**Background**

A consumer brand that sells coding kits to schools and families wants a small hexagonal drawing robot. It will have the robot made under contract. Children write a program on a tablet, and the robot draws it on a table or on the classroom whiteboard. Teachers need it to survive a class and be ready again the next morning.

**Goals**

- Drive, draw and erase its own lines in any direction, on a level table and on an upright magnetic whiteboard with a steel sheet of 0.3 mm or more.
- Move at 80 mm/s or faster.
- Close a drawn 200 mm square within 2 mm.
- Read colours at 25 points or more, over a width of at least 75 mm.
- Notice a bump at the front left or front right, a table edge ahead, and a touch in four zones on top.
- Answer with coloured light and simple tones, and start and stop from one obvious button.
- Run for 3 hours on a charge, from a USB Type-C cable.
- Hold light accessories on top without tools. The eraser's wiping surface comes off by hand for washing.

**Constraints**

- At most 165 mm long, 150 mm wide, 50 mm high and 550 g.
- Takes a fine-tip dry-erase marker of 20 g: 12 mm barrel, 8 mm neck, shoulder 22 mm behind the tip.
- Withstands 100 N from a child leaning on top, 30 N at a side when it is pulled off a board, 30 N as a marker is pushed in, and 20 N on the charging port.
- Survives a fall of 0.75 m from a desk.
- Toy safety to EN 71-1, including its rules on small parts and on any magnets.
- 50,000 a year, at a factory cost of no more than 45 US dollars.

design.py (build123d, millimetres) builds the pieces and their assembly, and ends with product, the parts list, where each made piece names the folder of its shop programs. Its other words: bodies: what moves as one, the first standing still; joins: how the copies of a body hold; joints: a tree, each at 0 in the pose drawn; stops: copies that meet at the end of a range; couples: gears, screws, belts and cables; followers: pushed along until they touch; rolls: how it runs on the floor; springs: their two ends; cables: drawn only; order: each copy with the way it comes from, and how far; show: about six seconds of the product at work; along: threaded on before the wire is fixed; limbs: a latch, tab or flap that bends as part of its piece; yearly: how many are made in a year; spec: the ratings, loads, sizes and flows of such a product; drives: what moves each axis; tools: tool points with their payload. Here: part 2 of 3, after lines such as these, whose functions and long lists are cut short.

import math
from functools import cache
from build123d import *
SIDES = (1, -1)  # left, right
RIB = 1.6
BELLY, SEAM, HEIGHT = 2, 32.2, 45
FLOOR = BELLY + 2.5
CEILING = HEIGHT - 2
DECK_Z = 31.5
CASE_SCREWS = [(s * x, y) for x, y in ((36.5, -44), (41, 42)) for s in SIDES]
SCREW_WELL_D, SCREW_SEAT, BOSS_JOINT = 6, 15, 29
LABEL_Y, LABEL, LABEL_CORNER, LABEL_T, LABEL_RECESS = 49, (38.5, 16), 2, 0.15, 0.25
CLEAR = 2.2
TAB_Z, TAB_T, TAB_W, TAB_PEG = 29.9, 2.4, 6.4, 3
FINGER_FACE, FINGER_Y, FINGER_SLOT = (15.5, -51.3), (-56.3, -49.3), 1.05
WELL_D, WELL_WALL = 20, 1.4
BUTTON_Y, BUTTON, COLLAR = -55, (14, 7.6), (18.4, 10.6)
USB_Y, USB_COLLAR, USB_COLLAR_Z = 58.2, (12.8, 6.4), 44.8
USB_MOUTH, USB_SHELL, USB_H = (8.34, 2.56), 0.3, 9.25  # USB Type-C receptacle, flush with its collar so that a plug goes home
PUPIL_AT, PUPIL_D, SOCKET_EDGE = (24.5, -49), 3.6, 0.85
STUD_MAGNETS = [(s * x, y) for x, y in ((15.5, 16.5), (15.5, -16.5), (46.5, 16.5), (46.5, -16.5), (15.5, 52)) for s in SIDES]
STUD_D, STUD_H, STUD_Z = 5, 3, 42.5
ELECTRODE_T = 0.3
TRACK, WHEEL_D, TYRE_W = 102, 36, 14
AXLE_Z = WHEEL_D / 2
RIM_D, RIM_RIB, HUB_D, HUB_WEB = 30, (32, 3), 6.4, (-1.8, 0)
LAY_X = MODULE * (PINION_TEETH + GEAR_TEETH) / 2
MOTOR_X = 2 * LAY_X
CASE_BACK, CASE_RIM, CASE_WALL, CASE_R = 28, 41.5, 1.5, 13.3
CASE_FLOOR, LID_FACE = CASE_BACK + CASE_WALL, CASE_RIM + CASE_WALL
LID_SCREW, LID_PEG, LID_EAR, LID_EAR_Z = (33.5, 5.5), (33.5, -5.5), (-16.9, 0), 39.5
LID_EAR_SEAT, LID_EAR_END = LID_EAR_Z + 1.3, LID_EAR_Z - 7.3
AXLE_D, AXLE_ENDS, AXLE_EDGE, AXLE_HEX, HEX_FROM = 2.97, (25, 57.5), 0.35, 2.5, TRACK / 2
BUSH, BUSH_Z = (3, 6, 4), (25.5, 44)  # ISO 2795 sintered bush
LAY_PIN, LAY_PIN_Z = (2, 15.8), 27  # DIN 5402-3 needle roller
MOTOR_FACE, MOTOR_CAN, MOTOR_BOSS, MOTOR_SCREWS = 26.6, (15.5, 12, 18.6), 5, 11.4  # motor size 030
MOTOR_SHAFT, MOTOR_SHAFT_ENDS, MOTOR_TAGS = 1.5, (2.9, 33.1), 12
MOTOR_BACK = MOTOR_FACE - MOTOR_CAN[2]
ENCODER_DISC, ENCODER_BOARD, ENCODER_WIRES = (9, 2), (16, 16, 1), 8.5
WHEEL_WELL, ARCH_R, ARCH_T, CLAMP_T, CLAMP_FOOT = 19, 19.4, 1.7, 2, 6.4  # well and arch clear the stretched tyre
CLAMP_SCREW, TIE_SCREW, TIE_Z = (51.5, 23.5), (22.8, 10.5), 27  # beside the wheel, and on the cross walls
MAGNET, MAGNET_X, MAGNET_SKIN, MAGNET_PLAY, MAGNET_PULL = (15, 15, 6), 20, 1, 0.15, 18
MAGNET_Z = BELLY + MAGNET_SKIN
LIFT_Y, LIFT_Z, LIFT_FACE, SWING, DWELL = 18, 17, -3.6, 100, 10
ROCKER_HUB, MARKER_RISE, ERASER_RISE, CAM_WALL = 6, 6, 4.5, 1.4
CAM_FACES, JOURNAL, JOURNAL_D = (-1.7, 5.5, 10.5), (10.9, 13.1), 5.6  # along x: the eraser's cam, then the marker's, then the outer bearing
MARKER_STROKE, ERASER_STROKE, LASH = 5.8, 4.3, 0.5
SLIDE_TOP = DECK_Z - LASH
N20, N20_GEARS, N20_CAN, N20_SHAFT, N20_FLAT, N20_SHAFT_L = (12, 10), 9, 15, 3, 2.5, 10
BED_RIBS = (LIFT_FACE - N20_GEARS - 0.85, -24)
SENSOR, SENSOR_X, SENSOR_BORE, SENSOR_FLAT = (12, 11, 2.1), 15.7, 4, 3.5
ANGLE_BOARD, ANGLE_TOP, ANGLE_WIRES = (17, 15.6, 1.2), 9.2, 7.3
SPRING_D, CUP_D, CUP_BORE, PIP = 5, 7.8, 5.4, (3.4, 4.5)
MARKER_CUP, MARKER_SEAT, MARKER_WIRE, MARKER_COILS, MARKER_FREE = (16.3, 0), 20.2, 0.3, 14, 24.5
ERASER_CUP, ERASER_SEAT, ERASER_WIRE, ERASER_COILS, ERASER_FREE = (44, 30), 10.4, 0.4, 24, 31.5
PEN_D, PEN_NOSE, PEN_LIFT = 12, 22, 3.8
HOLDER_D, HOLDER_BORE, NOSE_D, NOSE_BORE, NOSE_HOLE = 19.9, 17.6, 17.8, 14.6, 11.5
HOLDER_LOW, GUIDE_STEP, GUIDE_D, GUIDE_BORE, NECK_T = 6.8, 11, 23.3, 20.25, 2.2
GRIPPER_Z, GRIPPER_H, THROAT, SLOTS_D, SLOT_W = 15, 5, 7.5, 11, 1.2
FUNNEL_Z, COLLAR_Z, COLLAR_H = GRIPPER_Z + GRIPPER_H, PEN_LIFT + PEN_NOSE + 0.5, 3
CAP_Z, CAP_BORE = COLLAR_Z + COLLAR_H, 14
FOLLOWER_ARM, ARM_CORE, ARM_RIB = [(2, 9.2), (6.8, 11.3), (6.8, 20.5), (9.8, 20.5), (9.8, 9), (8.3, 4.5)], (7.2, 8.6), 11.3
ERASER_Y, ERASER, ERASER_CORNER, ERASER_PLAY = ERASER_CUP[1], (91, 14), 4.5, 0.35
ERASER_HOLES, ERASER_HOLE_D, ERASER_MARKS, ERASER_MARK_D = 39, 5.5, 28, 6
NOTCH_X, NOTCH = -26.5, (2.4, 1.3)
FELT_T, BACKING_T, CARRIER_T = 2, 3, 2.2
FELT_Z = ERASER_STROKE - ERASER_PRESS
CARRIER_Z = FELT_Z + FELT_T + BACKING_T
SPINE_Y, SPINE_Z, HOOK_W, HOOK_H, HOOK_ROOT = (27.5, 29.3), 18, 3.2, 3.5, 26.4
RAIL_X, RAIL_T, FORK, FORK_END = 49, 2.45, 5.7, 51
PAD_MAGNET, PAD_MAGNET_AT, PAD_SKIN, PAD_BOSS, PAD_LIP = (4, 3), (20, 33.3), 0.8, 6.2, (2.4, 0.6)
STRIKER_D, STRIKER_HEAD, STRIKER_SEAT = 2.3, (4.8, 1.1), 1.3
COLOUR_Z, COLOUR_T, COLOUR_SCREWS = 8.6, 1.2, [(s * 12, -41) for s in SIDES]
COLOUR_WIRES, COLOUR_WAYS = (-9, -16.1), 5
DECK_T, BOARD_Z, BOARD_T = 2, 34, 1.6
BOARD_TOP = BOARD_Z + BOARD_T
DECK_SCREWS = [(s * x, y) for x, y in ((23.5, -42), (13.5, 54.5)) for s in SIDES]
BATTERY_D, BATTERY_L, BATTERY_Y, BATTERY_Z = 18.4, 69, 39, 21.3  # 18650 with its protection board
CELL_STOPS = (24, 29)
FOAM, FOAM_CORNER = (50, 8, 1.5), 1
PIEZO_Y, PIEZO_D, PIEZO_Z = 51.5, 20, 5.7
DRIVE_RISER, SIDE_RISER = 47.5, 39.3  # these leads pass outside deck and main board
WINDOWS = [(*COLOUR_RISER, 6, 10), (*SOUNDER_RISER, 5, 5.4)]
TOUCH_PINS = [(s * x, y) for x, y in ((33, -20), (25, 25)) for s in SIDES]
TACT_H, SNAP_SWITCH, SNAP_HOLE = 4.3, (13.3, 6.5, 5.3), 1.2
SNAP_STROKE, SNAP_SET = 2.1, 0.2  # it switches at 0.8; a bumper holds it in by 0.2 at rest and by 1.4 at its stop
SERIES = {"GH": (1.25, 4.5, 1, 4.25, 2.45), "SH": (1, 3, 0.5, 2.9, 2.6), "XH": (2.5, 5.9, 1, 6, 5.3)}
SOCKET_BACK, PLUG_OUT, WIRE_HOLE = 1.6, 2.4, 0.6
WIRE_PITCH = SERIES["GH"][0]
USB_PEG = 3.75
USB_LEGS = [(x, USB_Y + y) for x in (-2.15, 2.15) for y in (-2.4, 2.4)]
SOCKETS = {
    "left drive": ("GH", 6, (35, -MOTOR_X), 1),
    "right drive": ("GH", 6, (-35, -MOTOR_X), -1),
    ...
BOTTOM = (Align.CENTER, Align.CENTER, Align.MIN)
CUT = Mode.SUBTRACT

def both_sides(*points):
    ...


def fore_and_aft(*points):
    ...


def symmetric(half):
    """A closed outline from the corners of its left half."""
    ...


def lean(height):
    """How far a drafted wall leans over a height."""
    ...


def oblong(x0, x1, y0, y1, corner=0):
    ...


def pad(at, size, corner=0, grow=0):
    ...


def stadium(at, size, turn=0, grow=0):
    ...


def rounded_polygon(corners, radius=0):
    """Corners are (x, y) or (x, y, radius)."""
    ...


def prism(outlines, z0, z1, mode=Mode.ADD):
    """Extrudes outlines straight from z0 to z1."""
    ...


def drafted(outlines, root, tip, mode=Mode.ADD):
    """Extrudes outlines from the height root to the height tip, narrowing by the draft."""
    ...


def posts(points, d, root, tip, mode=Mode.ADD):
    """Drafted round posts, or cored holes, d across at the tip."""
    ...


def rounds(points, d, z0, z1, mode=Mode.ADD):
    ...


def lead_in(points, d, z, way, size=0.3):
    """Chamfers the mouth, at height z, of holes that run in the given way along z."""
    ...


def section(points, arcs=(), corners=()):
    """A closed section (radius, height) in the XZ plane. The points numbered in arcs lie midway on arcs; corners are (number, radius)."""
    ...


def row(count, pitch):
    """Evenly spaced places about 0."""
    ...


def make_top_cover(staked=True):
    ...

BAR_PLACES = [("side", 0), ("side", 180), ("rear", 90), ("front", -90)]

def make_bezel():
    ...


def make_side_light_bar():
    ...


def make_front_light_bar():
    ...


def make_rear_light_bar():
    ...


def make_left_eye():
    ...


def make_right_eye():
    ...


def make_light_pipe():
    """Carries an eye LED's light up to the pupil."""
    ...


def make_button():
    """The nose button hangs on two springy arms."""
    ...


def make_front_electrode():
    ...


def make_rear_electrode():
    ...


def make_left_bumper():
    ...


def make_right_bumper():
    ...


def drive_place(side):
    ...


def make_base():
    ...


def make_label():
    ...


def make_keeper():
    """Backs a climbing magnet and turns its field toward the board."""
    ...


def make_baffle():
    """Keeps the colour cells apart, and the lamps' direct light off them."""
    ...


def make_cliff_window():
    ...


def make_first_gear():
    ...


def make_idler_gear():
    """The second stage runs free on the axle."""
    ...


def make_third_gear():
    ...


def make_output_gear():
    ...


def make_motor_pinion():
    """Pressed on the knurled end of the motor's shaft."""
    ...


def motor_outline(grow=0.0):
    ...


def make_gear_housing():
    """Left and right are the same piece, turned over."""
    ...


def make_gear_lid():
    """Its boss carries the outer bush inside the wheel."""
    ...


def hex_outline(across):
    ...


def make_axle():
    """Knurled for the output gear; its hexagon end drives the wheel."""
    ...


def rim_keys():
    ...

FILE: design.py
def make_hub():
    half, rim, web, seat = TYRE_W / 2 - 0.3, RIM_D / 2, HUB_WEB, HEX_FROM - TRACK / 2
    ring = section([(rim - 1.6, -half), (rim - 0.1, -half), (rim, 0), (rim - 0.1, half), (rim - 1.6, half), (rim - 1.75, web[1]),
                    (HUB_D / 2 + 0.1, web[1]), (HUB_D / 2, half), (0, half), (0, web[0]), (rim - 1.75, web[0])])
    with BuildPart() as hub:
        revolve(ring, Axis.Z)
        add(rim_keys())
        drafted([oblong(HUB_D / 2 - 0.4, rim - 1.2, -0.6, 0.6).moved(Rot(0, 0, 60 * k)) for k in range(6)], web[1], half - 1.5)
        prism(hex_outline(AXLE_HEX), seat, half, CUT)
        rounds([(0, 0)], AXLE_D - 0.08, web[0], seat, CUT)
        lead_in([(0, 0)], AXLE_D - 0.08, web[0], 1)
    return hub.part


def make_tyre():
    """Smooth rubber, stretched 3% over the hub's keys. That lifts the tread by 0.3, of which the magnets' load presses most flat again."""
    half, inner = TYRE_W / 2, RIM_D / 2 - 0.45
    with BuildPart() as tyre:
        revolve(section([(inner, -half), (WHEEL_D / 2, -half), (WHEEL_D / 2, half), (inner, half)], corners=[(1, 0.8), (2, 0.8)]), Axis.Z)
        add(rim_keys(), mode=CUT)
    return tyre.part


def clamp_hollow():
    """Room for the gear case under the clamp's lip."""
    return oblong(CASE_BACK - 0.35, LID_FACE + 0.5, -2 * ARCH_R, 2 * ARCH_R)


def make_drive_clamp():
    """Holds a gear case in its saddles and arches over the wheel. Screwed down on both sides of the case, it ties the wheel well to the cross walls."""
    outer, top, x1 = ARCH_R + ARCH_T, AXLE_Z + CASE_R, TRACK / 2 + TYRE_W / 2 + 0.7
    reach, ties = math.sqrt(outer**2 - CASE_R**2) - 1, fore_and_aft(TIE_SCREW)
    with BuildPart() as wheel_room:
        with Locations((TRACK / 2, 0, AXLE_Z)):
            Cylinder(ARCH_R, 2 * TYRE_W, rotation=(0, 90, 0))
        drafted(oblong(LID_FACE + 0.15, x1 + 1, -2 * outer, 2 * outer), AXLE_Z, AXLE_Z + outer, Mode.INTERSECT)
    with BuildPart() as clamp:
        with Locations((TRACK / 2, 0, AXLE_Z)):
            Cylinder(outer, 2 * TYRE_W, rotation=(0, 90, 0))
        drafted(oblong(CASE_RIM + 0.1, x1, -2 * outer, 2 * outer), AXLE_Z, AXLE_Z + outer + 1, Mode.INTERSECT)
        prism(stadium((CLAMP_SCREW[0], 0), (2 * CLAMP_SCREW[1] + CLAMP_FOOT, CLAMP_FOOT), 90), AXLE_Z, AXLE_Z + CLAMP_T)
        drafted(oblong(CASE_BACK - CLAMP_T, LID_FACE, -reach, reach, 1), TIE_Z, BOARD_Z - 0.2)
        drafted([stadium((x + 1, y), (9, 7)) for x, y in ties], TIE_Z, DECK_Z - 0.4)
        add(wheel_room.part, mode=CUT)
        drafted(clamp_hollow(), AXLE_Z, top, CUT)
        rounds(fore_and_aft(CLAMP_SCREW), CLEAR, AXLE_Z, AXLE_Z + CLAMP_T, CUT)
        rounds(ties, CLEAR, TIE_Z, TIE_Z + CLAMP_T, CUT)
        posts(ties, 4.5, DECK_Z, TIE_Z + CLAMP_T, CUT)
    return clamp.part


# ---------------------------------------------------------------- lift

def d_outline(d, across):
    """A round with its flat toward +y."""
    with BuildSketch() as sketch:
        Circle(d / 2)
        add(oblong(-d, d, across - d / 2, d), mode=CUT)
    return sketch.sketch


def cam_outline(rise, way, grow=0.0):
    """A sector, rounded by the hub's radius, with +x up. Under a flat follower it dwells, and falls by its rise as the rocker turns the given way."""
    ends = [Vector(rise, 0).rotate(Axis.Z, way * angle) for angle in (-DWELL, SWING + DWELL / 2)]
    with BuildSketch() as sketch:
        with BuildLine():
            Polyline(ends[0], (0, 0), ends[1])
            ThreePointArc(ends[0], (rise, 0), ends[1])
        make_face()
        offset(amount=ROCKER_HUB / 2 + grow)
    return sketch.sketch


def make_rocker():
    """Two cored cams, pressed on the lift motor's D shaft, which is its z. Its journal takes the push on a marker, and its stub turns the angle sensor."""
    (start, middle, end), shoulder, bore_end = CAM_FACES, SENSOR_X - SENSOR[2] - 0.3, LIFT_FACE + N20_SHAFT_L
    with BuildPart() as rocker:
        for rise, way, face in ((ERASER_RISE, -1, start), (MARKER_RISE, 1, end)):
            drafted(cam_outline(rise, way), middle, face)
            drafted(cam_outline(rise, way, -CAM_WALL), face, middle + way * CAM_WALL, CUT)
            posts([(0, 0)], JOURNAL_D, middle, face)
        rounds([(0, 0)], JOURNAL_D, end, shoulder)
        drafted(d_outline(SENSOR_BORE, SENSOR_FLAT), shoulder, SENSOR_X + ANGLE_BOARD[2] + 0.4)
        chamfer(rocker.edges().group_by(Axis.Z)[-1], 0.3)
        prism(d_outline(N20_SHAFT - 0.08, N20_FLAT - 0.08), start, bore_end, CUT)
        posts([(0, 0)], 1.7, bore_end, shoulder - 1.2, CUT)
        lead_in([(0, 0)], N20_SHAFT - 0.08, start, 1)
    return rocker.part


def make_tool_spring(seat, wire):
    with BuildPart() as spring:
        rounds([(0, 0)], SPRING_D, 0, DECK_Z - seat)
        rounds([(0, 0)], SPRING_D - 2 * wire, 0, DECK_Z - seat, CUT)
    return spring.part


def make_marker_spring():
    """The two press the marker on the board with 1 N."""
    return make_tool_spring(MARKER_SEAT, MARKER_WIRE)


def make_eraser_spring():
    """The two press the felt on the board with 1.8 N."""
    return make_tool_spring(ERASER_SEAT, ERASER_WIRE)


def spring_bores(at, seat):
    posts(both_sides(at), CUP_BORE, SLIDE_TOP, seat, CUT)
    lead_in(both_sides(at), CUP_BORE + 2 * lean(SLIDE_TOP - seat), SLIDE_TOP, -1, 0.25)


def make_marker_holder():
    """Slides in the base's guide at its rim and at its nose. Parked, its arm lies on the cam's dwell, which bears the push that seats a marker;
    its shoulder lands on the base, its spring cups on the deck."""
    shoulder, ledge, cup_foot = GUIDE_STEP + MARKER_STROKE, GRIPPER_Z - 1.2, MARKER_SEAT - 1.5
    outer, nose, bore, seat = HOLDER_D / 2, NOSE_D / 2, HOLDER_BORE / 2, NOSE_BORE / 2
    outside = section([(0, HOLDER_LOW), (nose - 0.4, HOLDER_LOW), (nose, HOLDER_LOW + 0.4), (nose + lean(shoulder - HOLDER_LOW), shoulder),
                       (outer - lean(SLIDE_TOP - shoulder), shoulder), (outer, SLIDE_TOP), (0, SLIDE_TOP)])
    inside = section([(0, HOLDER_LOW), (seat + 0.3, HOLDER_LOW), (seat + 0.2, ledge), (NOSE_HOLE / 2, ledge), (NOSE_HOLE / 2, GRIPPER_Z), (seat, GRIPPER_Z),
                      (seat + 0.06, FUNNEL_Z), (bore - lean(SLIDE_TOP - FUNNEL_Z), FUNNEL_Z), (bore, SLIDE_TOP - 0.3), (bore + 0.25, SLIDE_TOP), (0, SLIDE_TOP)])
    with BuildPart() as holder:
        revolve(outside, Axis.Z)
        drafted(rounded_polygon(FOLLOWER_ARM), SLIDE_TOP, LIFT_Z + ROCKER_HUB / 2 + MARKER_RISE)
        drafted(oblong(0, ARM_RIB, -RIB / 2, RIB / 2).moved(Rot(0, 0, 45)), SLIDE_TOP, shoulder + 1)  # leads the arm's moment down the wall
        drafted(pad((0, 0), (2 * MARKER_CUP[0], NECK_T)), SLIDE_TOP, cup_foot + 0.2)
        posts(both_sides(MARKER_CUP), CUP_D, SLIDE_TOP, cup_foot)
        revolve(inside, Axis.Z, mode=CUT)
        spring_bores(MARKER_CUP, MARKER_SEAT)
        posts([ARM_CORE], 2, SLIDE_TOP, SLIDE_TOP - 3, CUT)
    return holder.part


def make_jaws(throat, slots, seat, height):
    """A soft ring of six jaws, pressed into a seat."""
    outer = seat / 2 + 0.2
    ring = section([(throat / 2, 0), (outer - 0.4, 0), (outer, 0.6), (outer, height), (slots / 2 + 0.3, height), (throat / 2, height / 2)])
    with BuildPart() as jaws:
        revolve(ring, Axis.Z)
        prism([pad((0, 0), (slots, SLOT_W), 0.3).moved(Rot(0, 0, 60 * k)) for k in range(3)], 0, height, CUT)
    return jaws.part


def make_gripper():
    """Takes the marker's neck."""
    return make_jaws(THROAT, SLOTS_D, NOSE_BORE, GRIPPER_H)


def make_marker_collar():
    """Centres the marker's barrel, 11 above the gripper."""
    return make_jaws(PEN_D - 0.5, CAP_BORE, HOLDER_BORE - 0.1, COLLAR_H)


def make_holder_ring(bore, low, high):
    """A ring that stands in the holder's bore between two heights, with a cone of 45 degrees at its mouth."""
    height, outer = high - low, HOLDER_BORE / 2 - 0.08 - lean(SLIDE_TOP - high)
    with BuildPart() as ring:
        revolve(section([(bore / 2 - lean(height), 0), (outer - lean(height), 0), (outer, height), (bore / 2 + 0.8, height), (bore / 2, height - 0.8)]), Axis.Z)
    return ring.part


def make_funnel():
    """Keeps the gripper in. A marker is pushed in until its shoulder seats in the cone; its tip is then 3.8 above the board, and 2 of stroke are to spare."""
    return make_holder_ring(PEN_D - 0.6, FUNNEL_Z, COLLAR_Z)


def make_marker_cap():
    """Keeps the collar in."""
    return make_holder_ring(CAP_BORE, CAP_Z, SLIDE_TOP)


ERASER_OUTLINE = [*symmetric([(ERASER[0] / 2, s * ERASER[1] / 2, ERASER_CORNER) for s in (-1, 1)]),
                  *((NOTCH_X + k * NOTCH[0] / 2, NOTCH[1] * (k == 0) - ERASER[1] / 2, 0.5) for k in (-1, 0, 1))]
HOOK_Z = LIFT_Z + ROCKER_HUB / 2 + ERASER_RISE

def under_hook():
    """Room for the eraser's cam."""
    return oblong(-HOOK_W, HOOK_W, LIFT_Y - HOOK_W, HOOK_ROOT)


def fork_slots():
    return [oblong(s * (RAIL_X - 0.3), s * (FORK_END + 1), ERASER_Y - RAIL_T / 2 - 0.12, ERASER_Y + RAIL_T / 2 + 0.12) for s in SIDES]


@cache
def make_eraser_carrier(staked=True):
    """Hangs on its cam by a hook in the middle. At each end a spring presses it and a fork runs on a rail of the base; the ends land on base and deck.
    Two pegs take the pad's drag. Two magnets hold the pad on; each goes in from above, behind a ledge that it cannot pass, and is shut in by a heat-staked lip."""
    top, landing, magnet_z = CARRIER_Z + CARRIER_T, FLOOR + ERASER_STROKE, CARRIER_Z + PAD_SKIN
    pegs, magnets, pocket, rim = both_sides((ERASER_HOLES, ERASER_Y)), both_sides(PAD_MAGNET_AT), PAD_MAGNET[0] + 0.1, magnet_z + PAD_MAGNET[1]
    lip_hole, lip = (PAD_LIP[0], PAD_LIP[1]) if staked else (pocket, PAD_LIP[1] * (PAD_BOSS**2 - PAD_LIP[0] ** 2) / (PAD_BOSS**2 - pocket**2))
    with BuildPart() as carrier:
        prism(pad((0, ERASER_Y), ERASER, ERASER_CORNER), CARRIER_Z, top)
        prism(oblong(6 - ERASER_HOLES, ERASER_HOLES - 6, LIFT_Y, SPINE_Y[0], 1), CARRIER_Z, top, CUT)  # passes the lift on its way in
        drafted(oblong(-ERASER_CUP[0], ERASER_CUP[0], *SPINE_Y), top, SPINE_Z)
        drafted(oblong(-HOOK_W / 2, HOOK_W / 2, LIFT_Y - 1.5, SPINE_Y[1] + 0.1), CARRIER_Z, HOOK_Z + HOOK_H)
        drafted(under_hook(), CARRIER_Z, HOOK_Z, CUT)
        posts(both_sides(ERASER_CUP), CUP_D + 0.1, landing, SLIDE_TOP)
        drafted([oblong(s * (ERASER_CUP[0] + 2), s * FORK_END, ERASER_Y - FORK / 2, ERASER_Y + FORK / 2) for s in SIDES], landing, TAB_Z - 1)
        drafted(fork_slots(), landing, SLIDE_TOP, CUT)
        spring_bores(ERASER_CUP, ERASER_SEAT)
        rounds(magnets, PAD_BOSS, top, rim + lip)
        rounds(magnets, pocket, magnet_z, rim, CUT)
        rounds(magnets, lip_hole, rim, rim + lip, CUT)
        rounds(magnets, STRIKER_D + 0.4, CARRIER_Z, magnet_z, CUT)
        posts(pegs, ERASER_HOLE_D - 0.3, CARRIER_Z, CARRIER_Z - BACKING_T + 0.1)
        chamfer(carrier.edges().group_by(Axis.Z)[0], 0.4)
        posts(pegs, ERASER_HOLE_D - 3.1, CARRIER_Z - BACKING_T, CARRIER_Z + 0.6, CUT)
    return carrier.part


def make_eraser_backing():
    """Pulls off the carrier to be washed. It has no magnet, only two steel strikers with their heads under the felt. Two studs locate the felt."""
    strikers = both_sides((PAD_MAGNET_AT[0], PAD_MAGNET_AT[1] - ERASER_Y))
    with BuildPart() as backing:
        prism(rounded_polygon(ERASER_OUTLINE), 0, BACKING_T)
        rounds(both_sides((ERASER_MARKS, 0)), ERASER_MARK_D - 0.1, 0.6 - FELT_T, 0)
        fillet(backing.edges().group_by(Axis.Z)[0], 0.5)
        rounds(strikers, STRIKER_HEAD[0] + 0.2, 0, STRIKER_SEAT, CUT)
        rounds(strikers, STRIKER_D + 0.1, STRIKER_SEAT, BACKING_T, CUT)
        rounds(both_sides((ERASER_HOLES, 0)), ERASER_HOLE_D, 0, BACKING_T, CUT)
        lead_in(both_sides((ERASER_HOLES, 0)), ERASER_HOLE_D, BACKING_T, -1)
    return backing.part


STRIKER_L = BACKING_T - STRIKER_SEAT + PAD_SKIN
STRIKER_PROFILE = [(0, -STRIKER_HEAD[1]), (STRIKER_HEAD[0] / 2, -STRIKER_HEAD[1]), (STRIKER_HEAD[0] / 2, 0), (STRIKER_D / 2, 0),
                   (STRIKER_D / 2, STRIKER_L - 0.2), (STRIKER_D / 2 - 0.2, STRIKER_L), (0, STRIKER_L)]


def make_pad_striker():
    """A stud of magnetic stainless steel, whose tip reaches a magnet through the carrier's ledge."""
    with BuildPart() as striker:
        revolve(section(STRIKER_PROFILE), Axis.Z)
    return striker.part


def make_eraser_felt():
    with BuildPart() as felt:
        prism(rounded_polygon(ERASER_OUTLINE), 0, FELT_T)
        rounds(both_sides((ERASER_HOLES, 0)), ERASER_HOLE_D, 0, FELT_T, CUT)
        rounds(both_sides((ERASER_MARKS, 0)), ERASER_MARK_D, 0, FELT_T, CUT)
    return felt.part


# ---------------------------------------------------------------- deck and boards

DECK_OUTLINE = symmetric([(19.3, -37.5, 1), (20.6, -45.3, 1.5), (28.3, -45.3, 2), (28.3, -20, 2), (25.6, -16, 2), (25.6, 22.5, 2), (48.3, 22.5, 2), (48.3, 33.8, 2),
                          (42.5, 33.8, 1), (40.3, 31.3, 1), (33, 31.3, 1), (33, 47.5, 2), (19.5, 47.5, 1), (18, 58, 2), (7, 64, 2)])
DECK_PADS = both_sides((24, -18), (23.5, 5), (24, 28), (9, 20), (8, -14), (5, 59))
MAIN_NOSE, MAIN_TAIL = [(7, -63.5, 3), (31.5, -49.4, 3), (31.5, -37, 1), (40.5, -35.5, 2)], [(35, 48, 3), (7, 64.2, 3)]
MAIN_OUTLINE = [*MAIN_NOSE, (40.5, 13.5, 1), (35, 13.5, 1), *symmetric(MAIN_TAIL), (-35, 30.5, 1), (-56.5, 30.5, 2), (-56.5, 15.5, 2), (-40.5, 15.5, 1),
                *symmetric(MAIN_NOSE)[len(MAIN_NOSE):]]
MAIN_HOLE = WELL_D + 2 * WELL_WALL + 0.8
COLOUR_OUTLINE = [*symmetric([(46.5, -25.3, 1), (46.5, -38, 1), (19, -38, 1), (17, -46.5, 2), (8.5, -49.5, 1), (8.5, -56.5, 2)]),
                  (-11.8, -25.3, 1), (-11.8, -11.8, 1), (-5.5, -11.8, 1), (-5.5, -25.3, 1)]


def windows():
    """Ways for the leads and their plugs, through deck and main board."""
    return [pad((x, y), (w, h), 1) for x, y, w, h in WINDOWS]


def make_deck():
    """Holds down the lift and the cell, seats the tools' springs, and carries the main board."""
    top, root, motor_top, motor_rear = DECK_Z + DECK_T, DECK_Z + 0.1, LIFT_Z + N20[0] / 2, LIFT_Y + N20[1] / 2
    motor_ribs, fork_end = (LIFT_FACE - 0.8, *BED_RIBS), LIFT_Z + ANGLE_TOP - 2.8
    with BuildPart() as deck:
        prism(rounded_polygon(DECK_OUTLINE), DECK_Z, top)
        rounds(DECK_SCREWS, 5, top, BOARD_Z)
        rounds(DECK_PADS, 2.4, top, BOARD_Z)
        posts(both_sides(MARKER_CUP, ERASER_CUP), PIP[0], root, DECK_Z - PIP[1])
        chamfer(deck.edges().group_by(Axis.Z)[0], 0.8)
        drafted(oblong(-ERASER_CUP[0] - 3, ERASER_CUP[0] + 3, motor_rear + 0.2, motor_rear + 0.2 + RIB), root, HOOK_Z + HOOK_H + LASH + 0.1)
        # Ribs on the lift motor, cheeks behind it, and the cap of the rocker's bearing
        drafted([oblong(x - RIB / 2, x + RIB / 2, LIFT_Y - 4, motor_rear + 1) for x in motor_ribs], root, motor_top)
        drafted([pad((x, motor_rear + 1.35), (RIB + 0.4, 3)) for x in motor_ribs], root, LIFT_Z - 1)
        drafted(oblong(JOURNAL[0] + 0.2, JOURNAL[1] - 0.2, LIFT_Y - 4, motor_rear + 1), root, LIFT_Z + JOURNAL_D / 2 + 0.1)
        # Forks for the angle board, and stops from the long rib to the cell, which take its blow in a fall
        for y in row(2, ANGLE_BOARD[0] - 3):
            drafted([pad((x, LIFT_Y + y), (1.3, 3.8)) for x in (SENSOR_X - 0.7, SENSOR_X + ANGLE_BOARD[2] + 0.7)], root, fork_end)
            drafted(pad((SENSOR_X + ANGLE_BOARD[2] / 2, LIFT_Y + y + math.copysign(2.1, y)), (4, 1.2)), root, fork_end - 0.2)
        drafted([oblong(s * x - RIB / 2, s * x + RIB / 2, motor_rear + 0.3, BATTERY_Y - BATTERY_D / 2 + 0.05) for x in CELL_STOPS for s in SIDES], root, BATTERY_Z - 2)
        rounds([(0, 0)], WELL_D - 0.4, DECK_Z, top, CUT)
        rounds(DECK_SCREWS, CLEAR, DECK_Z, BOARD_Z, CUT)
        prism(windows(), DECK_Z, top, CUT)
    return deck.part


def make_cell_pad():
    with BuildPart() as foam:
        prism(pad((0, 0), FOAM, FOAM_CORNER), 0, FOAM[2])
    return foam.part


def make_main_board():
    with BuildPart() as board:
        prism(rounded_polygon(MAIN_OUTLINE), 0, BOARD_T)
        prism(windows(), 0, BOARD_T, CUT)
        rounds([(0, 0)], MAIN_HOLE, 0, BOARD_T, CUT)
        rounds(DECK_SCREWS, CLEAR, 0, BOARD_T, CUT)
        rounds([tuple((place * Pos(*pin)).position)[:2] for place in SWITCHES for pin in SNAP_PINS], SNAP_HOLE, 0, BOARD_T, CUT)
        rounds(USB_LEGS, 0.7, 0, BOARD_T, CUT)
        rounds([(0, USB_Y - USB_PEG)], 0.66, 0, BOARD_T, CUT)
        prism(stadium((0, USB_Y + USB_PEG), (1, 0.58), 90), 0, BOARD_T, CUT)
    return board.part


def make_colour_board():
    with BuildPart() as board:
        prism(rounded_polygon(COLOUR_OUTLINE), 0, COLOUR_T)
        rounds(COLOUR_SCREWS, CLEAR, 0, COLOUR_T, CUT)
        rounds([(COLOUR_WIRES[0], COLOUR_WIRES[1] + y) for y in row(COLOUR_WAYS, WIRE_PITCH)], WIRE_HOLE, 0, COLOUR_T, CUT)
    return board.part


ENCODER_OUTLINE = [(x, y, 1) for x, y in symmetric([(ENCODER_BOARD[0] / 2, -MOTOR_CAN[1] / 2), (ENCODER_BOARD[0] / 2, ENCODER_BOARD[1] - MOTOR_CAN[1] / 2)])]
ANGLE_OUTLINE = [(x, y, 0.5) for x, y in symmetric([(ANGLE_BOARD[0] / 2, ANGLE_TOP - ANGLE_BOARD[1]), (ANGLE_BOARD[0] / 2, ANGLE_TOP)])]
SHAFT_HOLE, TAG_HOLE = 4.5, 1.6


def make_encoder_board():
    with BuildPart() as board:
        prism(rounded_polygon(ENCODER_OUTLINE), 0, ENCODER_BOARD[2])
        rounds([(0, 0)], SHAFT_HOLE, 0, ENCODER_BOARD[2], CUT)
        rounds([(x, 0) for x in row(2, MOTOR_TAGS)], TAG_HOLE, 0, ENCODER_BOARD[2], CUT)
        rounds([(x, ENCODER_WIRES) for x in row(6, WIRE_PITCH)], WIRE_HOLE, 0, ENCODER_BOARD[2], CUT)
    return board.part


def make_angle_board():
    with BuildPart() as board:
        prism(rounded_polygon(ANGLE_OUTLINE), 0, ANGLE_BOARD[2])
        rounds([(0, 0)], SHAFT_HOLE, 0, ANGLE_BOARD[2], CUT)
        rounds([(x, ANGLE_WIRES) for x in row(3, WIRE_PITCH)], WIRE_HOLE, 0, ANGLE_BOARD[2], CUT)
    return board.part


# ---------------------------------------------------------------- bought parts

def make_screw(d, length, head_d, head_h, point):
    """A pan head screw with a cross recess."""
    side = section([(0, -length), (d / 2 - point[0], -length), (d / 2, point[1] - length), (d / 2, 0), (head_d / 2, 0),
                    (head_d / 2, 0.5 * head_h), (0.33 * head_d, head_h), (0, head_h)])
    with BuildPart() as screw:
        revolve(side, Axis.Z)
        prism([pad((0, 0), (0.55 * head_d, 0.13 * head_d)).moved(Rot(0, 0, a)) for a in (0, 90)], 0.4 * head_h, head_h, CUT)
    return screw.part


def make_tapping_screw(d, length):
    return make_screw(d, length, 1.9 * d, 0.83 * d, (0.4 * d, 0.8 * d))


def make_cylinder(d, length, edge=0.2, bore=0):
    """Pins, bushes and disc magnets."""
    with BuildPart() as part:
        rounds([(0, 0)], d, 0, length)
        if bore:
            rounds([(0, 0)], bore, 0, length, CUT)
        chamfer(part.edges().filter_by(GeomType.CIRCLE), edge)
    return part.part


def make_block_magnet():
    with BuildPart() as magnet:
        Box(*MAGNET, align=BOTTOM)
        chamfer(magnet.edges(), 0.3)
    return magnet.part


def make_drive_motor():
    with BuildPart() as motor:
        prism(motor_outline(), MOTOR_BACK, MOTOR_FACE)
        prism(motor_outline(-0.6), MOTOR_BACK + 2.5, MOTOR_FACE - 2.2, CUT)
        rounds([(0, 0)], MOTOR_BOSS, MOTOR_FACE, MOTOR_FACE + 1.3)
        rounds([(0, 0)], 4, MOTOR_BACK - 0.8, MOTOR_BACK)
        prism([pad((x, 0), (0.3, 1.3)) for x in row(2, MOTOR_TAGS)], MOTOR_BACK - 2, MOTOR_BACK)
        rounds([(0, 0)], MOTOR_SHAFT + 0.04, *MOTOR_SHAFT_ENDS, CUT)
        rounds([(x, 0) for x in row(2, MOTOR_SCREWS)], 1.6, MOTOR_FACE - 2.1, MOTOR_FACE, CUT)
    return motor.part


def make_drive_rotor():
    with BuildPart() as rotor:
        rounds([(0, 0)], MOTOR_SHAFT, *MOTOR_SHAFT_ENDS)
        rounds([(0, 0)], 3, MOTOR_BACK + 2.6, MOTOR_FACE - 2.3)
        rounds([(0, 0)], 10, MOTOR_BACK + 6, MOTOR_FACE - 3.5)
    return rotor.part


def make_lift_motor():
    """N20 gear motor; its front face lies on z = 0."""
    (w, h), end = N20, -N20_GEARS - N20_CAN
    with BuildPart() as motor:
        prism(pad((0, 0), N20), -1.5, 0)
        prism(pad((0, 0), N20), -N20_GEARS, 1 - N20_GEARS)
        rounds([(w / 2 - 1.1, 1.1 - h / 2), (1.1 - w / 2, h / 2 - 1.1)], 2, 0.5 - N20_GEARS, -0.5)
        rounds([(-1.8, -1.8)], 5.8, 0.8 - N20_GEARS, 4 - N20_GEARS)
        rounds([(0, 0)], 4, 0, 0.8)
        rounds([(0, 0)], N20_SHAFT + 0.06, -2, 2, CUT)
        with BuildSketch(Plane.XY.offset(-N20_GEARS)):
            Circle(w / 2)
            Rectangle(w + 1, h, mode=Mode.INTERSECT)
        extrude(amount=-N20_CAN)
        rounds([(0, 0)], 5, end - 1, end)
        prism([pad((x, 0), (0.4, 1.8)) for x in row(2, 8)], end - 3, end)
    return motor.part


def make_lift_shaft():
    with BuildPart() as shaft:
        rounds([(0, 0)], N20_SHAFT, -4.5, N20_SHAFT_L)
        prism(oblong(-N20_SHAFT, N20_SHAFT, N20_FLAT - N20_SHAFT / 2, N20_SHAFT), 1, N20_SHAFT_L, CUT)
        rounds([(0, 0)], 7.4, -4.5, -1.7)  # its last gear
    return shaft.part


SENSOR_PINS = [(SENSOR[0] / 2 + 0.7, -2.5), (-SENSOR[0] / 2 - 0.7, 0), (SENSOR[0] / 2 + 0.7, 2.5)]


def make_angle_sensor():
    with BuildPart() as case:
        prism(pad((0, 0), SENSOR, 1.5), 0, SENSOR[2])
        prism([pad(p, (1.6, 0.8)) for p in SENSOR_PINS], 0, 0.3)
        rounds([(0, 0)], SENSOR_BORE + 2.1, 0, SENSOR[2], CUT)
        rounds([(0, 0)], 9.1, 0.55, SENSOR[2] - 0.55, CUT)
    return case.part


def make_angle_rotor():
    with BuildPart() as rotor:
        rounds([(0, 0)], SENSOR_BORE + 2, 0.1, SENSOR[2])
        rounds([(0, 0)], 9, 0.6, SENSOR[2] - 0.6)
        prism(d_outline(SENSOR_BORE, SENSOR_FLAT).moved(Rot(0, 0, -90)), 0, SENSOR[2], CUT)
    return rotor.part


def make_tact_switch():
    with BuildPart() as body:
        Box(6, 6, 3.5, align=BOTTOM)
        prism([pad((0, y), (9, 0.7)) for y in row(2, 4.5)], 0, 0.3)
        rounds([(0, 0)], 3.7, 2.2, 3.5, CUT)
    return body.part


def make_tact_button():
    with BuildPart() as button:
        rounds([(0, 0)], 3.5, 2.7, TACT_H)
    return button.part


SNAP_FACE = SNAP_SET - SNAP_STROKE
SNAP_PINS = [(x, SNAP_FACE - SNAP_SWITCH[1] - 1.3) for x in row(3, 5.08)]


def make_snap_switch():
    """Hangs under the board at z = 0 by its angled pins; its plunger's tip is the origin and points to +y."""
    length, depth, thick = SNAP_SWITCH
    with BuildPart() as case:
        prism(oblong(-length / 2, length / 2, SNAP_FACE - depth, SNAP_FACE, 0.4), -thick, 0)
        prism([oblong(x - 0.45, x + 0.45, y - 0.25, SNAP_FACE - depth) for x, y in SNAP_PINS], -thick / 2 - 0.25, 0.25 - thick / 2)
        prism([pad(p, (0.9, 0.5)) for p in SNAP_PINS], -thick / 2, BOARD_T + 1)
        with Locations((0, SNAP_FACE, -thick / 2)):
            Cylinder(0.85, SNAP_STROKE + 1.2, rotation=(90, 0, 0), align=BOTTOM, mode=CUT)
    return case.part


def make_snap_plunger():
    with BuildPart() as plunger:
        with Locations((0, 0, -SNAP_SWITCH[2] / 2)):
            Cylinder(0.8, SNAP_STROKE + 1.15, rotation=(90, 0, 0), align=BOTTOM)
        fillet(plunger.edges().group_by(Axis.Y)[-1], 0.5)
    return plunger.part


def make_usb_socket():
    """Upright USB Type-C receptacle: mouth 8.34 x 2.56, tongue 6.69 x 0.7."""
    with BuildPart() as socket:
        prism(stadium((0, 0), USB_MOUTH, 90, USB_SHELL), 0, USB_H)
        prism(stadium((0, 0), USB_MOUTH, 90), USB_H - 6.2, USB_H, CUT)
        prism(pad((0, 0), (0.7, 6.69)), USB_H - 6.2, USB_H - 1.7)
        legs = [(x, y - USB_Y) for x, y in USB_LEGS]
        prism([pad((0, y), (4.9, 0.6)) for y in {y for _, y in legs}], 0, 0.5)
        rounds(legs, 0.55, -1.4, 0)
    return socket.part


def plug_room(series, ways, play=0.0):
    """What a plug fills, with the rib that keys it; the mouth faces -y."""
    pitch, beyond, wall, height, front = SERIES[series]
    width = (ways - 1) * pitch + beyond - 2 * wall
    with BuildPart() as room:
        prism(oblong(-width / 2 - play, width / 2 + play, -front - PLUG_OUT, SOCKET_BACK - 0.8), 0.6 * wall - play, height - wall + play)
        prism(oblong(-0.8 - play, 0.8 + play, -front - 1, SOCKET_BACK - 1.6), height - wall, height - wall / 2 + play)
    return room.part


def make_socket(series, ways):
    pitch, beyond, _, height, front = SERIES[series]
    half = ((ways - 1) * pitch + beyond) / 2
    with BuildPart() as socket:
        prism(oblong(-half, half, -front, SOCKET_BACK), 0, height)
        add(plug_room(series, ways, -0.01), mode=CUT)
        prism([pad((x, SOCKET_BACK + 0.4), (0.3, 1)) for x in row(ways, pitch)], 0, 0.3)
    return socket.part


def make_touch_pin():
    """Drawn as it sits, pressed in by 0.9 under its electrode."""
    with BuildPart() as pin:
        rounds([(0, 0)], 2, 0, 4.8)
        rounds([(0, 0)], 1.1, 4.8, CEILING - ELECTRODE_T - BOARD_TOP)
        fillet(pin.edges().group_by(Axis.Z)[-1], 0.3)
    return pin.part


def make_sounder():
    with BuildPart() as disc:
        rounds([(0, 0)], PIEZO_D, 0, 0.2)
        rounds([(0, 0)], 0.7 * PIEZO_D, 0.2, 0.45)
    return disc.part


# ---------------------------------------------------------------- places

LIFT = Plane((0, LIFT_Y, LIFT_Z), x_dir=(0, 0, 1), z_dir=(1, 0, 0)).location
ANGLE = Plane((SENSOR_X + ANGLE_BOARD[2], LIFT_Y, LIFT_Z), x_dir=(0, -1, 0), z_dir=(-1, 0, 0)).location
MOTOR, LAY = Pos(MOTOR_X, 0), Pos(LAY_X, 0)
DRIVES = [drive_place(s) for s in SIDES]
SWITCHES = [Location((s * FINGER_FACE[0], FINGER_FACE[1], BOARD_Z), (0, 0, -135 * s)) for s in SIDES]


def encoder_place(side):
    return Plane((side * MOTOR_BACK, -MOTOR_X, AXLE_Z), x_dir=(0, -side, 0), z_dir=(-side, 0, 0)).location


def socket_places(*names):
    return [Location((*SOCKETS[n][2], BOARD_TOP), (0, 0, 90 * SOCKETS[n][3])) for n in names]


def flat_both_sides(z, thickness):
    """A flat piece on the left, and turned over on the right."""
    return [Pos(0, 0, z), Pos(0, 0, z + thickness) * Rot(0, 180, 0)]


if __name__ == "__main__":
    housing, lid, clamp, axle, hub, tyre = make_gear_housing(), make_gear_lid(), make_drive_clamp(), make_axle(), make_hub(), make_tyre()
    pinion, first, idler, third, output = make_motor_pinion(), make_first_gear(), make_idler_gear(), make_third_gear(), make_output_gear()
    motor, rotor, encoder_board, keeper, magnet = make_drive_motor(), make_drive_rotor(), make_encoder_board(), make_keeper(), make_block_magnet()
    bush, lay_pin, stud = make_cylinder(BUSH[1], BUSH[2], bore=BUSH[0]), make_cylinder(*LAY_PIN), make_cylinder(STUD_D, STUD_H)
    disc, pad_magnet = make_cylinder(*ENCODER_DISC, bore=MOTOR_SHAFT - 0.04), make_cylinder(*PAD_MAGNET)
    marker_spring, eraser_spring, striker = make_marker_spring(), make_eraser_spring(), make_pad_striker()
    side_bar, pipe, front_electrode, rear_electrode = make_side_light_bar(), make_light_pipe(), make_front_electrode(), make_rear_electrode()
    switch, plunger, touch_pin = make_snap_switch(), make_snap_plunger(), make_touch_pin()
    socket_6, plug_6 = make_socket("GH", 6), plug_room("GH", 6)
    short_screw, long_screw, case_screw = make_tapping_screw(2, 6), make_tapping_screw(2, 10), make_tapping_screw(2.5, 22)
    motor_screw = make_screw(1.6, 3, 3.2, 1.3, (0.2, 0.2))
    assembly = Compound(children=[
        make_base(),  # Base-1
        make_top_cover(),  # Top cover-1
        make_left_bumper(),  # Left bumper-1
        make_right_bumper(),  # Right bumper-1
        make_bezel(),  # Bezel-1
        *[Rot(0, 0, turn) * side_bar for kind, turn in BAR_PLACES if kind == "side"],  # Side light bar
        Rot(0, 0, -90) * make_front_light_bar(),  # Front light bar-1
        Rot(0, 0, 90) * make_rear_light_bar(),  # Rear light bar-1
        make_left_eye(),  # Left eye-1
        make_right_eye(),  # Right eye-1
        *[Pos(*p) * pipe for p in both_sides(PUPIL_AT)],  # Light pipe
        make_button(),  # Nose button-1
        *[place * front_electrode for place in flat_both_sides(CEILING - ELECTRODE_T, ELECTRODE_T)],  # Front electrode
        *[place * rear_electrode for place in flat_both_sides(CEILING - ELECTRODE_T, ELECTRODE_T)],  # Rear electrode
        *[Pos(*p, STUD_Z - STUD_H) * stud for p in STUD_MAGNETS],  # Accessory magnet
        *[Pos(*p, SCREW_SEAT) * Rot(180, 0, 0) * case_screw for p in CASE_SCREWS],  # Case screw
        Pos(0, LABEL_Y, BELLY + LABEL_RECESS - LABEL_T) * make_label(),  # Label-1
        make_baffle(),  # Colour baffle-1
        make_cliff_window(),  # Cliff window-1
        Pos(0, 0, COLOUR_Z) * make_colour_board(),  # Colour board-1
        *[Pos(*p, COLOUR_Z + COLOUR_T) * short_screw for p in COLOUR_SCREWS],  # Short screw
        *[Pos(s * MAGNET_X, 0, MAGNET_Z) * magnet for s in SIDES],  # Climbing magnet
        *[Pos(s * MAGNET_X, 0, MAGNET_Z + MAGNET[2]) * keeper for s in SIDES],  # Magnet keeper
        Pos(0, PIEZO_Y, PIEZO_Z) * make_sounder(),  # Sounder-1
        *[d * housing for d in DRIVES],  # Gear housing
        *[d * lid for d in DRIVES],  # Gear lid
        *[d * Pos(*p, z) * short_screw for d in DRIVES for p, z in ((LID_SCREW, LID_FACE), (LID_EAR, LID_EAR_SEAT))],  # Short screw
        *[d * Pos(0, 0, z) * bush for d in DRIVES for z in BUSH_Z],  # Bush
        *[d * Pos(LAY_X, 0, LAY_PIN_Z) * lay_pin for d in DRIVES],  # Lay pin
        *[d * MOTOR * motor for d in DRIVES],  # Drive motor
        *[d * MOTOR * rotor for d in DRIVES],  # Drive rotor
        *[d * MOTOR * Pos(x, 0, CASE_BACK) * motor_screw for d in DRIVES for x in row(2, MOTOR_SCREWS)],  # Motor screw
        *[encoder_place(s) * encoder_board for s in SIDES],  # Encoder board
        *[d * MOTOR * Pos(0, 0, MOTOR_SHAFT_ENDS[0] + 0.2) * disc for d in DRIVES],  # Encoder magnet
        *[d * MOTOR * pinion for d in DRIVES],  # Motor pinion
        *[d * LAY * first for d in DRIVES],  # First gear
        *[d * idler for d in DRIVES],  # Idler gear
        *[d * LAY * third for d in DRIVES],  # Third gear
        *[d * output for d in DRIVES],  # Output gear
        *[d * axle for d in DRIVES],  # Axle
        *[d * Pos(0, 0, TRACK / 2) * hub for d in DRIVES],  # Hub
        *[d * Pos(0, 0, TRACK / 2) * tyre for d in DRIVES],  # Tyre
        *[Rot(0, 0, turn) * clamp for turn in (0, 180)],  # Drive clamp
        *[Pos(s * x, t * y, z + CLAMP_T) * long_screw for s in SIDES for (x, y), z in ((CLAMP_SCREW, AXLE_Z), (TIE_SCREW, TIE_Z)) for t in SIDES],  # Long screw
        LIFT * Pos(0, 0, LIFT_FACE) * make_lift_motor(),  # Lift motor-1
        LIFT * Pos(0, 0, LIFT_FACE) * make_lift_shaft(),  # Lift shaft-1
        LIFT * make_rocker(),  # Rocker-1
        *[Pos(*p, MARKER_SEAT) * marker_spring for p in both_sides(MARKER_CUP)],  # Marker spring
        *[Pos(*p, ERASER_SEAT) * eraser_spring for p in both_sides(ERASER_CUP)],  # Eraser spring
        ANGLE * make_angle_board(),  # Angle board-1
        ANGLE * Pos(0, 0, ANGLE_BOARD[2]) * make_angle_sensor(),  # Angle sensor-1
        ANGLE * Pos(0, 0, ANGLE_BOARD[2]) * make_angle_rotor(),  # Angle rotor-1
        make_marker_holder(),  # Marker holder-1
        Pos(0, 0, GRIPPER_Z) * make_gripper(),  # Marker gripper-1

        Pos(0, 0, FUNNEL_Z) * make_funnel(),  # Marker funnel-1
        Pos(0, 0, COLLAR_Z) * make_marker_collar(),  # Marker collar-1
        Pos(0, 0, CAP_Z) * make_marker_cap(),  # Marker cap-1
        make_eraser_carrier(),  # Eraser carrier-1
        Pos(0, ERASER_Y, CARRIER_Z - BACKING_T) * make_eraser_backing(),  # Eraser backing-1
        Pos(0, ERASER_Y, FELT_Z) * make_eraser_felt(),  # Eraser felt-1
        *[Pos(*p, CARRIER_Z + PAD_SKIN) * pad_magnet for p in both_sides(PAD_MAGNET_AT)],  # Pad magnet
        *[Pos(*p, CARRIER_Z + PAD_SKIN - STRIKER_L) * striker for p in both_sides(PAD_MAGNET_AT)],  # Pad striker
        Pos(-BATTERY_L / 2, BATTERY_Y, BATTERY_Z) * Rot(0, 90, 0) * make_cylinder(BATTERY_D, BATTERY_L, 0.5),  # Cell-1
        Pos(0, BATTERY_Y, DECK_Z - FOAM[2]) * make_cell_pad(),  # Cell pad-1
        make_deck(),  # Deck-1
        Pos(0, 0, BOARD_Z) * make_main_board(),  # Main board-1
        *[Pos(*p, BOARD_TOP) * long_screw for p in DECK_SCREWS],  # Long screw
        Pos(0, USB_Y, BOARD_TOP) * make_usb_socket(),  # USB socket-1
        Pos(0, BUTTON_Y, BOARD_TOP) * make_tact_switch(),  # Power switch-1
        Pos(0, BUTTON_Y, BOARD_TOP) * make_tact_button(),  # Power switch button-1
        *[place * switch for place in SWITCHES],  # Bumper switch
        *[place * plunger for place in SWITCHES],  # Bumper switch plunger
        *[Pos(*p, BOARD_TOP) * touch_pin for p in TOUCH_PINS],  # Touch pin
        *[place * socket_6 for place in socket_places("left drive", "right drive")],  # Six-way socket
        *[place * plug_6 for place in socket_places("left drive", "right drive")],  # Six-way plug
        socket_places("colour")[0] * make_socket("GH", COLOUR_WAYS),  # Five-way socket-1
        socket_places("colour")[0] * plug_room("GH", COLOUR_WAYS),  # Five-way plug-1
        socket_places("lift")[0] * make_socket("GH", 2),  # Two-way socket-1
        socket_places("lift")[0] * plug_room("GH", 2),  # Two-way plug-1
        socket_places("sounder")[0] * make_socket("SH", 2),  # Sounder socket-1
        socket_places("sounder")[0] * plug_room("SH", 2),  # Sounder plug-1
        socket_places("angle")[0] * make_socket("GH", 3),  # Three-way socket-1
        socket_places("angle")[0] * plug_room("GH", 3),  # Three-way plug-1
        socket_places("cell")[0] * make_socket("XH", 3),  # Cell socket-1
        socket_places("cell")[0] * plug_room("XH", 3),  # Cell plug-1
    ])


# ---------------------------------------------------------------- product

UP, DOWN, ACROSS, BACK = [0, 0, 1], [0, 0, -1], [1, 0, 0], [-1, 0, 0]
HANDS = [(1, "left", 1), (2, "right", -1)]  # copy number, name, side
WHITE, BLACK, GLOSS, LIT = "#f7f8fa plastic", "#2a2a2b plastic", "#2d3030 plastic", "#92f070 plastic"
DRIVE_MOTOR = "brushed DC motor 030 with knurled front shaft and rear shaft, 3.7 V, 14000 rpm, 0.003 N m and 1.5 A at stall"
LIFT_MOTOR = "micro metal gear motor N20, 3 V, 298 to 1, 40 rpm"
ANGLE_SENSOR = "hollow-shaft rotary position sensor 12 x 11 x 2.1, 10k, D bore 4"
POWER_SWITCH = "tactile switch 6 x 6 x 4.3, surface mount, 2.6 N"
BUMPER_SWITCH = "long-stroke subminiature microswitch 13.3 x 6.5 x 5.3, angled PCB pins, 0.75 N, stroke 2.1"


def made(name, material, finish, **more):
    return {name: {"folder": name.lower().replace(" ", "_"), "material": material, "finish": finish, **more}}


def bought(name, sold_as, material, finish, grams, **more):
    return {name: {"bought": sold_as, "material": material, "finish": finish, "grams": grams, **more}}


def copies(name, first, last):
    return [f"{name}-{k}" for k in range(first, last + 1)]


def put(names, way=UP, travel=50):
    return {"put": names if isinstance(names, list) else [names], "from": way, "travel": travel}


def first_of(name):
    return {"put": [name]}


def drive_steps(k, name, side):
    out, inward = [side, 0, 0], [-side, 0, 0]
    return [
        {"group": f"{name} axle", "steps": [first_of(f"Axle-{k}"), put(f"Output gear-{k}", out, 30)]},
        {"group": f"{name} lid", "steps": [first_of(f"Gear lid-{k}"), put(f"Bush-{2 * k}", inward, 15)]},
        {"group": f"{name} wheel", "steps": [first_of(f"Hub-{k}"), put(f"Tyre-{k}", out, 20)]},
        {"group": f"{name} drive", "steps": [
            first_of(f"Gear housing-{k}"), put([f"Bush-{2 * k - 1}", f"Lay pin-{k}"], out, 25),
            put([f"Drive motor-{k}", f"Drive rotor-{k}"], inward, 20), put(copies("Motor screw", 2 * k - 1, 2 * k), out, 25),
            put(f"Encoder board-{k}", inward, 15), put(f"Encoder magnet-{k}", inward, 15),
            *(put(f"{gear}-{k}", out, 25) for gear in ("Motor pinion", "First gear", "Idler gear", "Third gear")),
            put(f"@{name} axle", out, 25), put(f"@{name} lid", out, 25), put(copies("Short screw", 2 * k + 1, 2 * k + 2), out, 20),
            put(f"@{name} wheel", out, 20)]},
        put(f"@{name} drive"), put(f"Drive clamp-{k}"), put(copies("Long screw", 4 * k - 3, 4 * k)),
    ]


def gear_train(name):
    """From the wheel back to the motor: body, its distance ahead of the axle, and the gear that it carries."""
    return [(f"{name} wheel", 0, "Output gear"), (f"{name} third gear", LAY_X, "Third gear"), (f"{name} idler", 0, "Idler gear"),
            (f"{name} first gear", LAY_X, "First gear"), (f"{name} motor", MOTOR_X, "Motor pinion")]


def lead(socket, starts, colours, d=0.8):
    """A flat bundle of wires. Each start is the way from a terminal to below the main board; it rises there and bends over into its plug."""
    series, ways, (x, y), facing = SOCKETS[socket]
    pitch, _, wall, height, front = SERIES[series]
    wires, level = [], BOARD_TOP + height / 2 - 0.2 * wall
    for offset_y, start, colour in zip(row(ways, pitch), starts, colours):
        way = [(point if len(point) == 3 else (point[0], y + offset_y, point[1]), heading) for point, heading in start]
        rise, bend = way[-1][0][0], 3.6 * d
        way += [((rise, y + offset_y, level - bend), UP), ((rise - facing * bend, y + offset_y, level), [-facing, 0, 0]),
                ((x + facing * (front + PLUG_OUT), y + offset_y, level), [-facing, 0, 0])]
        wires.append({"d": d, "finish": f"{colour} plastic", "through": [["frame", list(p), heading] for p, heading in way]})
    return wires


def service_loop(x, z, turn, riser):
    """From a terminal up, out along x and back: slack to thread the plug through deck and main board before they are lowered."""
    r, low = LEAD_BEND, z + LEAD_BEND + 0.5
    return [((x, z), UP), ((x + r, low), ACROSS), ((turn - r, low), ACROSS), ((turn, low + r), UP), ((turn - r, low + 2 * r), BACK),
            ((riser + r, low + 2 * r), BACK), ((riser, low + 3 * r), UP)]


def outward(side, x, z, riser):
    """From a terminal out along x, and up outside deck and main board."""
    return [((side * x, z), [side, 0, 0]), ((side * (riser - LEAD_BEND), z + 1.5), [side, 0, 0]), ((side * riser, z + 1.5 + LEAD_BEND), UP)]


def from_lift_motor(tag, level):
    """From a tag back over the eraser carrier, between its spring cup and the cell."""
    x, y, z = LIFT_FACE - N20_GEARS - N20_CAN - 2.2, LIFT_Y + 0.9, LIFT_Z + tag
    return [((x, y, z), [0, 1, 0]), ((x - 3.5, y + 5.5, (z + level) / 2), [-0.7, 0.5, (level - z) / 8]), ((2 - SIDE_RISER, ERASER_Y, level), [-0.3, 1, 0.2]),
            ((-SIDE_RISER, level + 5), UP)]


SIX, LEAD_BEND = ["red", "black", "blue", "green", "white", "yellow"], 3
FELT_DOWN = DWELL + math.degrees(math.acos(1 - FELT_Z / ERASER_RISE))

product = {
    "name": "Root rt1 drawing robot",
    "yearly": 50000,
    "pieces": {
        **made("Base", "ABS", WHITE), **made("Top cover", "PC-ABS", WHITE, set=True),
        **made("Left bumper", "PC-ABS", BLACK), **made("Right bumper", "PC-ABS", BLACK),
        # Light bars and pipes diffuse, the eyes are smoked and the cliff window passes infrared; each has the colour that it shows
        **made("Bezel", "PC", GLOSS), **made("Side light bar", "PC", LIT), **made("Front light bar", "PC", LIT), **made("Rear light bar", "PC", LIT),
        **made("Left eye", "PC", "#2c383b plastic"), **made("Right eye", "PC", "#2c383b plastic"), **made("Light pipe", "PC", "#8eeef8 plastic"),
        **made("Nose button", "ABS", "#e4da22 plastic"),
        **made("Front electrode", "steel DC01 C590", "tin"), **made("Rear electrode", "steel DC01 C590", "tin"),
        **made("Label", "PET", "#ececec plastic"), **made("Colour baffle", "ABS", "#17181d plastic"), **made("Cliff window", "PC", "#1c1c1e plastic"),
        **made("Magnet keeper", "steel DC01", "zinc steel"),
        **made("Gear housing", "ABS", "#55585c plastic"), **made("Gear lid", "ABS", "#55585c plastic"), **made("Drive clamp", "ABS", BLACK),
        **made("Motor pinion", "PA6", "#e6dcc0 plastic"), **made("First gear", "acetal (POM)", "white plastic"),
        **made("Idler gear", "PA6", "#e6dcc0 plastic"), **made("Third gear", "acetal (POM)", "white plastic"), **made("Output gear", "PA6", "#e6dcc0 plastic"),
        **made("Axle", "stainless steel 304", "stainless steel"), **made("Hub", "acetal (POM)", BLACK), **made("Tyre", "rubber NR", "black rubber"),
        **made("Rocker", "PA6", "#e6dcc0 plastic"), **made("Marker holder", "acetal (POM)", "#161616 plastic"),
        **made("Marker spring", "spring steel", "steel"), **made("Eraser spring", "spring steel", "steel"),
        **made("Marker gripper", "silicone", "#303030 plastic"), **made("Marker funnel", "acetal (POM)", "#161616 plastic"),
        **made("Marker collar", "silicone", "#161616 plastic"), **made("Marker cap", "acetal (POM)", "#161616 plastic"),
        **made("Eraser carrier", "acetal (POM)", "#161616 plastic", set=True), **made("Pad striker", "stainless steel 430", "stainless steel"),
        **made("Eraser backing", "ABS", BLACK), **made("Eraser felt", "felt", "#232323 felt"),
        **made("Deck", "ABS", BLACK), **made("Cell pad", "foam", "dark grey foam"),
        **made("Main board", "FR4", "black plastic"), **made("Colour board", "FR4", "black plastic"),
        **made("Encoder board", "FR4", "green plastic"), **made("Angle board", "FR4", "green plastic"),
        "Case screw": {"bought": "TAPPING 2.5x22"}, "Long screw": {"bought": "TAPPING 2x10"}, "Short screw": {"bought": "TAPPING 2x6"},
        "Motor screw": {"bought": "ISO7045 M1.6x3"},  # with a locking patch
        "Accessory magnet": {"bought": "MAGNET 5x3"}, "Pad magnet": {"bought": "MAGNET 4x3"},
        **bought("Lay pin", "needle roller DIN 5402-3, 2 x 15.8, flat ends, length h13", "bearing steel 100Cr6", "steel", 0.39),
        **bought("Bush", "sintered bronze bush 3 x 6 x 4", "sintered bronze SINT-A50, oil-soaked", "bronze", 0.56),
        **bought("Climbing magnet", "neodymium block magnet 15 x 15 x 6, N42, nickel plated", "neodymium", "nickel", 10.1),
        **bought("Drive motor", DRIVE_MOTOR, "steel", "zinc steel", 8, threads=[
            {"male": False, "d": 1.6, "pitch": 0.35, "from": [x, 0, MOTOR_FACE], "to": [x, 0, MOTOR_FACE - 2]} for x in row(2, MOTOR_SCREWS)]),
        **bought("Drive rotor", DRIVE_MOTOR, "steel", "copper", 3.5),
        **bought("Encoder magnet", "encoder magnet disc 9 x 2, 6 poles, bore 1.5", "bonded ferrite", "dark grey plastic", 0.45),
        **bought("Lift motor", LIFT_MOTOR, "steel", "zinc steel", 8.5), **bought("Lift shaft", LIFT_MOTOR, "steel", "steel", 1.5),
        **bought("Angle sensor", ANGLE_SENSOR, "pbt", "black plastic", 0.3), **bought("Angle rotor", ANGLE_SENSOR, "pom", "white plastic", 0.06),
        **bought("Cell", "lithium-ion cell 18650, 3.7 V, 2600 mAh, with protection board, thermistor and leads", "steel", "blue plastic", 50),
        **bought("Sounder", "piezo sounder disc 20, 6 kHz, with leads", "brass", "brass", 0.9),
        **bought("USB socket", "USB Type-C receptacle, upright, 16 pins, 9.25 high", "stainless steel", "#4a4c4e paint", 0.9),
        **bought("Power switch", POWER_SWITCH, "pa6", "black plastic", 0.25), **bought("Power switch button", POWER_SWITCH, "pom", "grey plastic", 0.03),
        **bought("Bumper switch", BUMPER_SWITCH, "pbt", "black plastic", 0.5), **bought("Bumper switch plunger", BUMPER_SWITCH, "pbt", "red plastic", 0.01),
        **bought("Touch pin", "spring-loaded contact pin 2 x 8, surface mount", "brass", "gold", 0.12),
        **bought("Six-way socket", "JST GH socket SM06B, 1 A", "pa6", "#efe8d2 plastic", 0.25), **bought("Six-way plug", "JST GH plug GHR-06V, 1 A", "pbt", "white plastic", 0.15),
        **bought("Five-way socket", "JST GH socket SM05B, 1 A", "pa6", "#efe8d2 plastic", 0.22), **bought("Five-way plug", "JST GH plug GHR-05V, 1 A", "pbt", "white plastic", 0.13),
        **bought("Three-way socket", "JST GH socket SM03B, 1 A", "pa6", "#efe8d2 plastic", 0.16), **bought("Three-way plug", "JST GH plug GHR-03V, 1 A", "pbt", "white plastic", 0.09),
        **bought("Two-way socket", "JST GH socket SM02B, 1 A", "pa6", "#efe8d2 plastic", 0.13), **bought("Two-way plug", "JST GH plug GHR-02V, 1 A", "pbt", "white plastic", 0.07),
        **bought("Sounder socket", "JST SH socket SM02B-SRSS, 1 A", "pa6", "#efe8d2 plastic", 0.06), **bought("Sounder plug", "JST SH plug SHR-02V-S, 1 A", "pbt", "white plastic", 0.03),
        **bought("Cell socket", "JST XH socket S3B-XH-SM4, 3 A", "pa6", "#efe8d2 plastic", 0.4), **bought("Cell plug", "JST XH plug XHP-3, 3 A", "pa6", "white plastic", 0.2),
    },
    "bodies": {
        "frame": ["Base-1"],
        **{body: [f"{gear}-{k}"] for k, name, _ in HANDS for body, _, gear in gear_train(name)[1:4]},
        **{f"{name} wheel": [f"{p}-{k}" for p in ("Axle", "Output gear", "Hub", "Tyre")] for k, name, _ in HANDS},
        **{f"{name} motor": [f"{p}-{k}" for p in ("Drive rotor", "Motor pinion", "Encoder magnet")] for k, name, _ in HANDS},
        "rocker": ["Lift shaft-1", "Rocker-1", "Angle rotor-1"],
        "marker": [f"Marker {part}-1" for part in ("holder", "gripper", "funnel", "collar", "cap")],
        "eraser": ["Eraser carrier-1", "Eraser backing-1", "Eraser felt-1", *copies("Pad magnet", 1, 2), *copies("Pad striker", 1, 2)],
        **{f"{name} plunger": [f"Bumper switch plunger-{k}"] for k, name, _ in HANDS},
        "power switch": ["Power switch button-1"],
    },
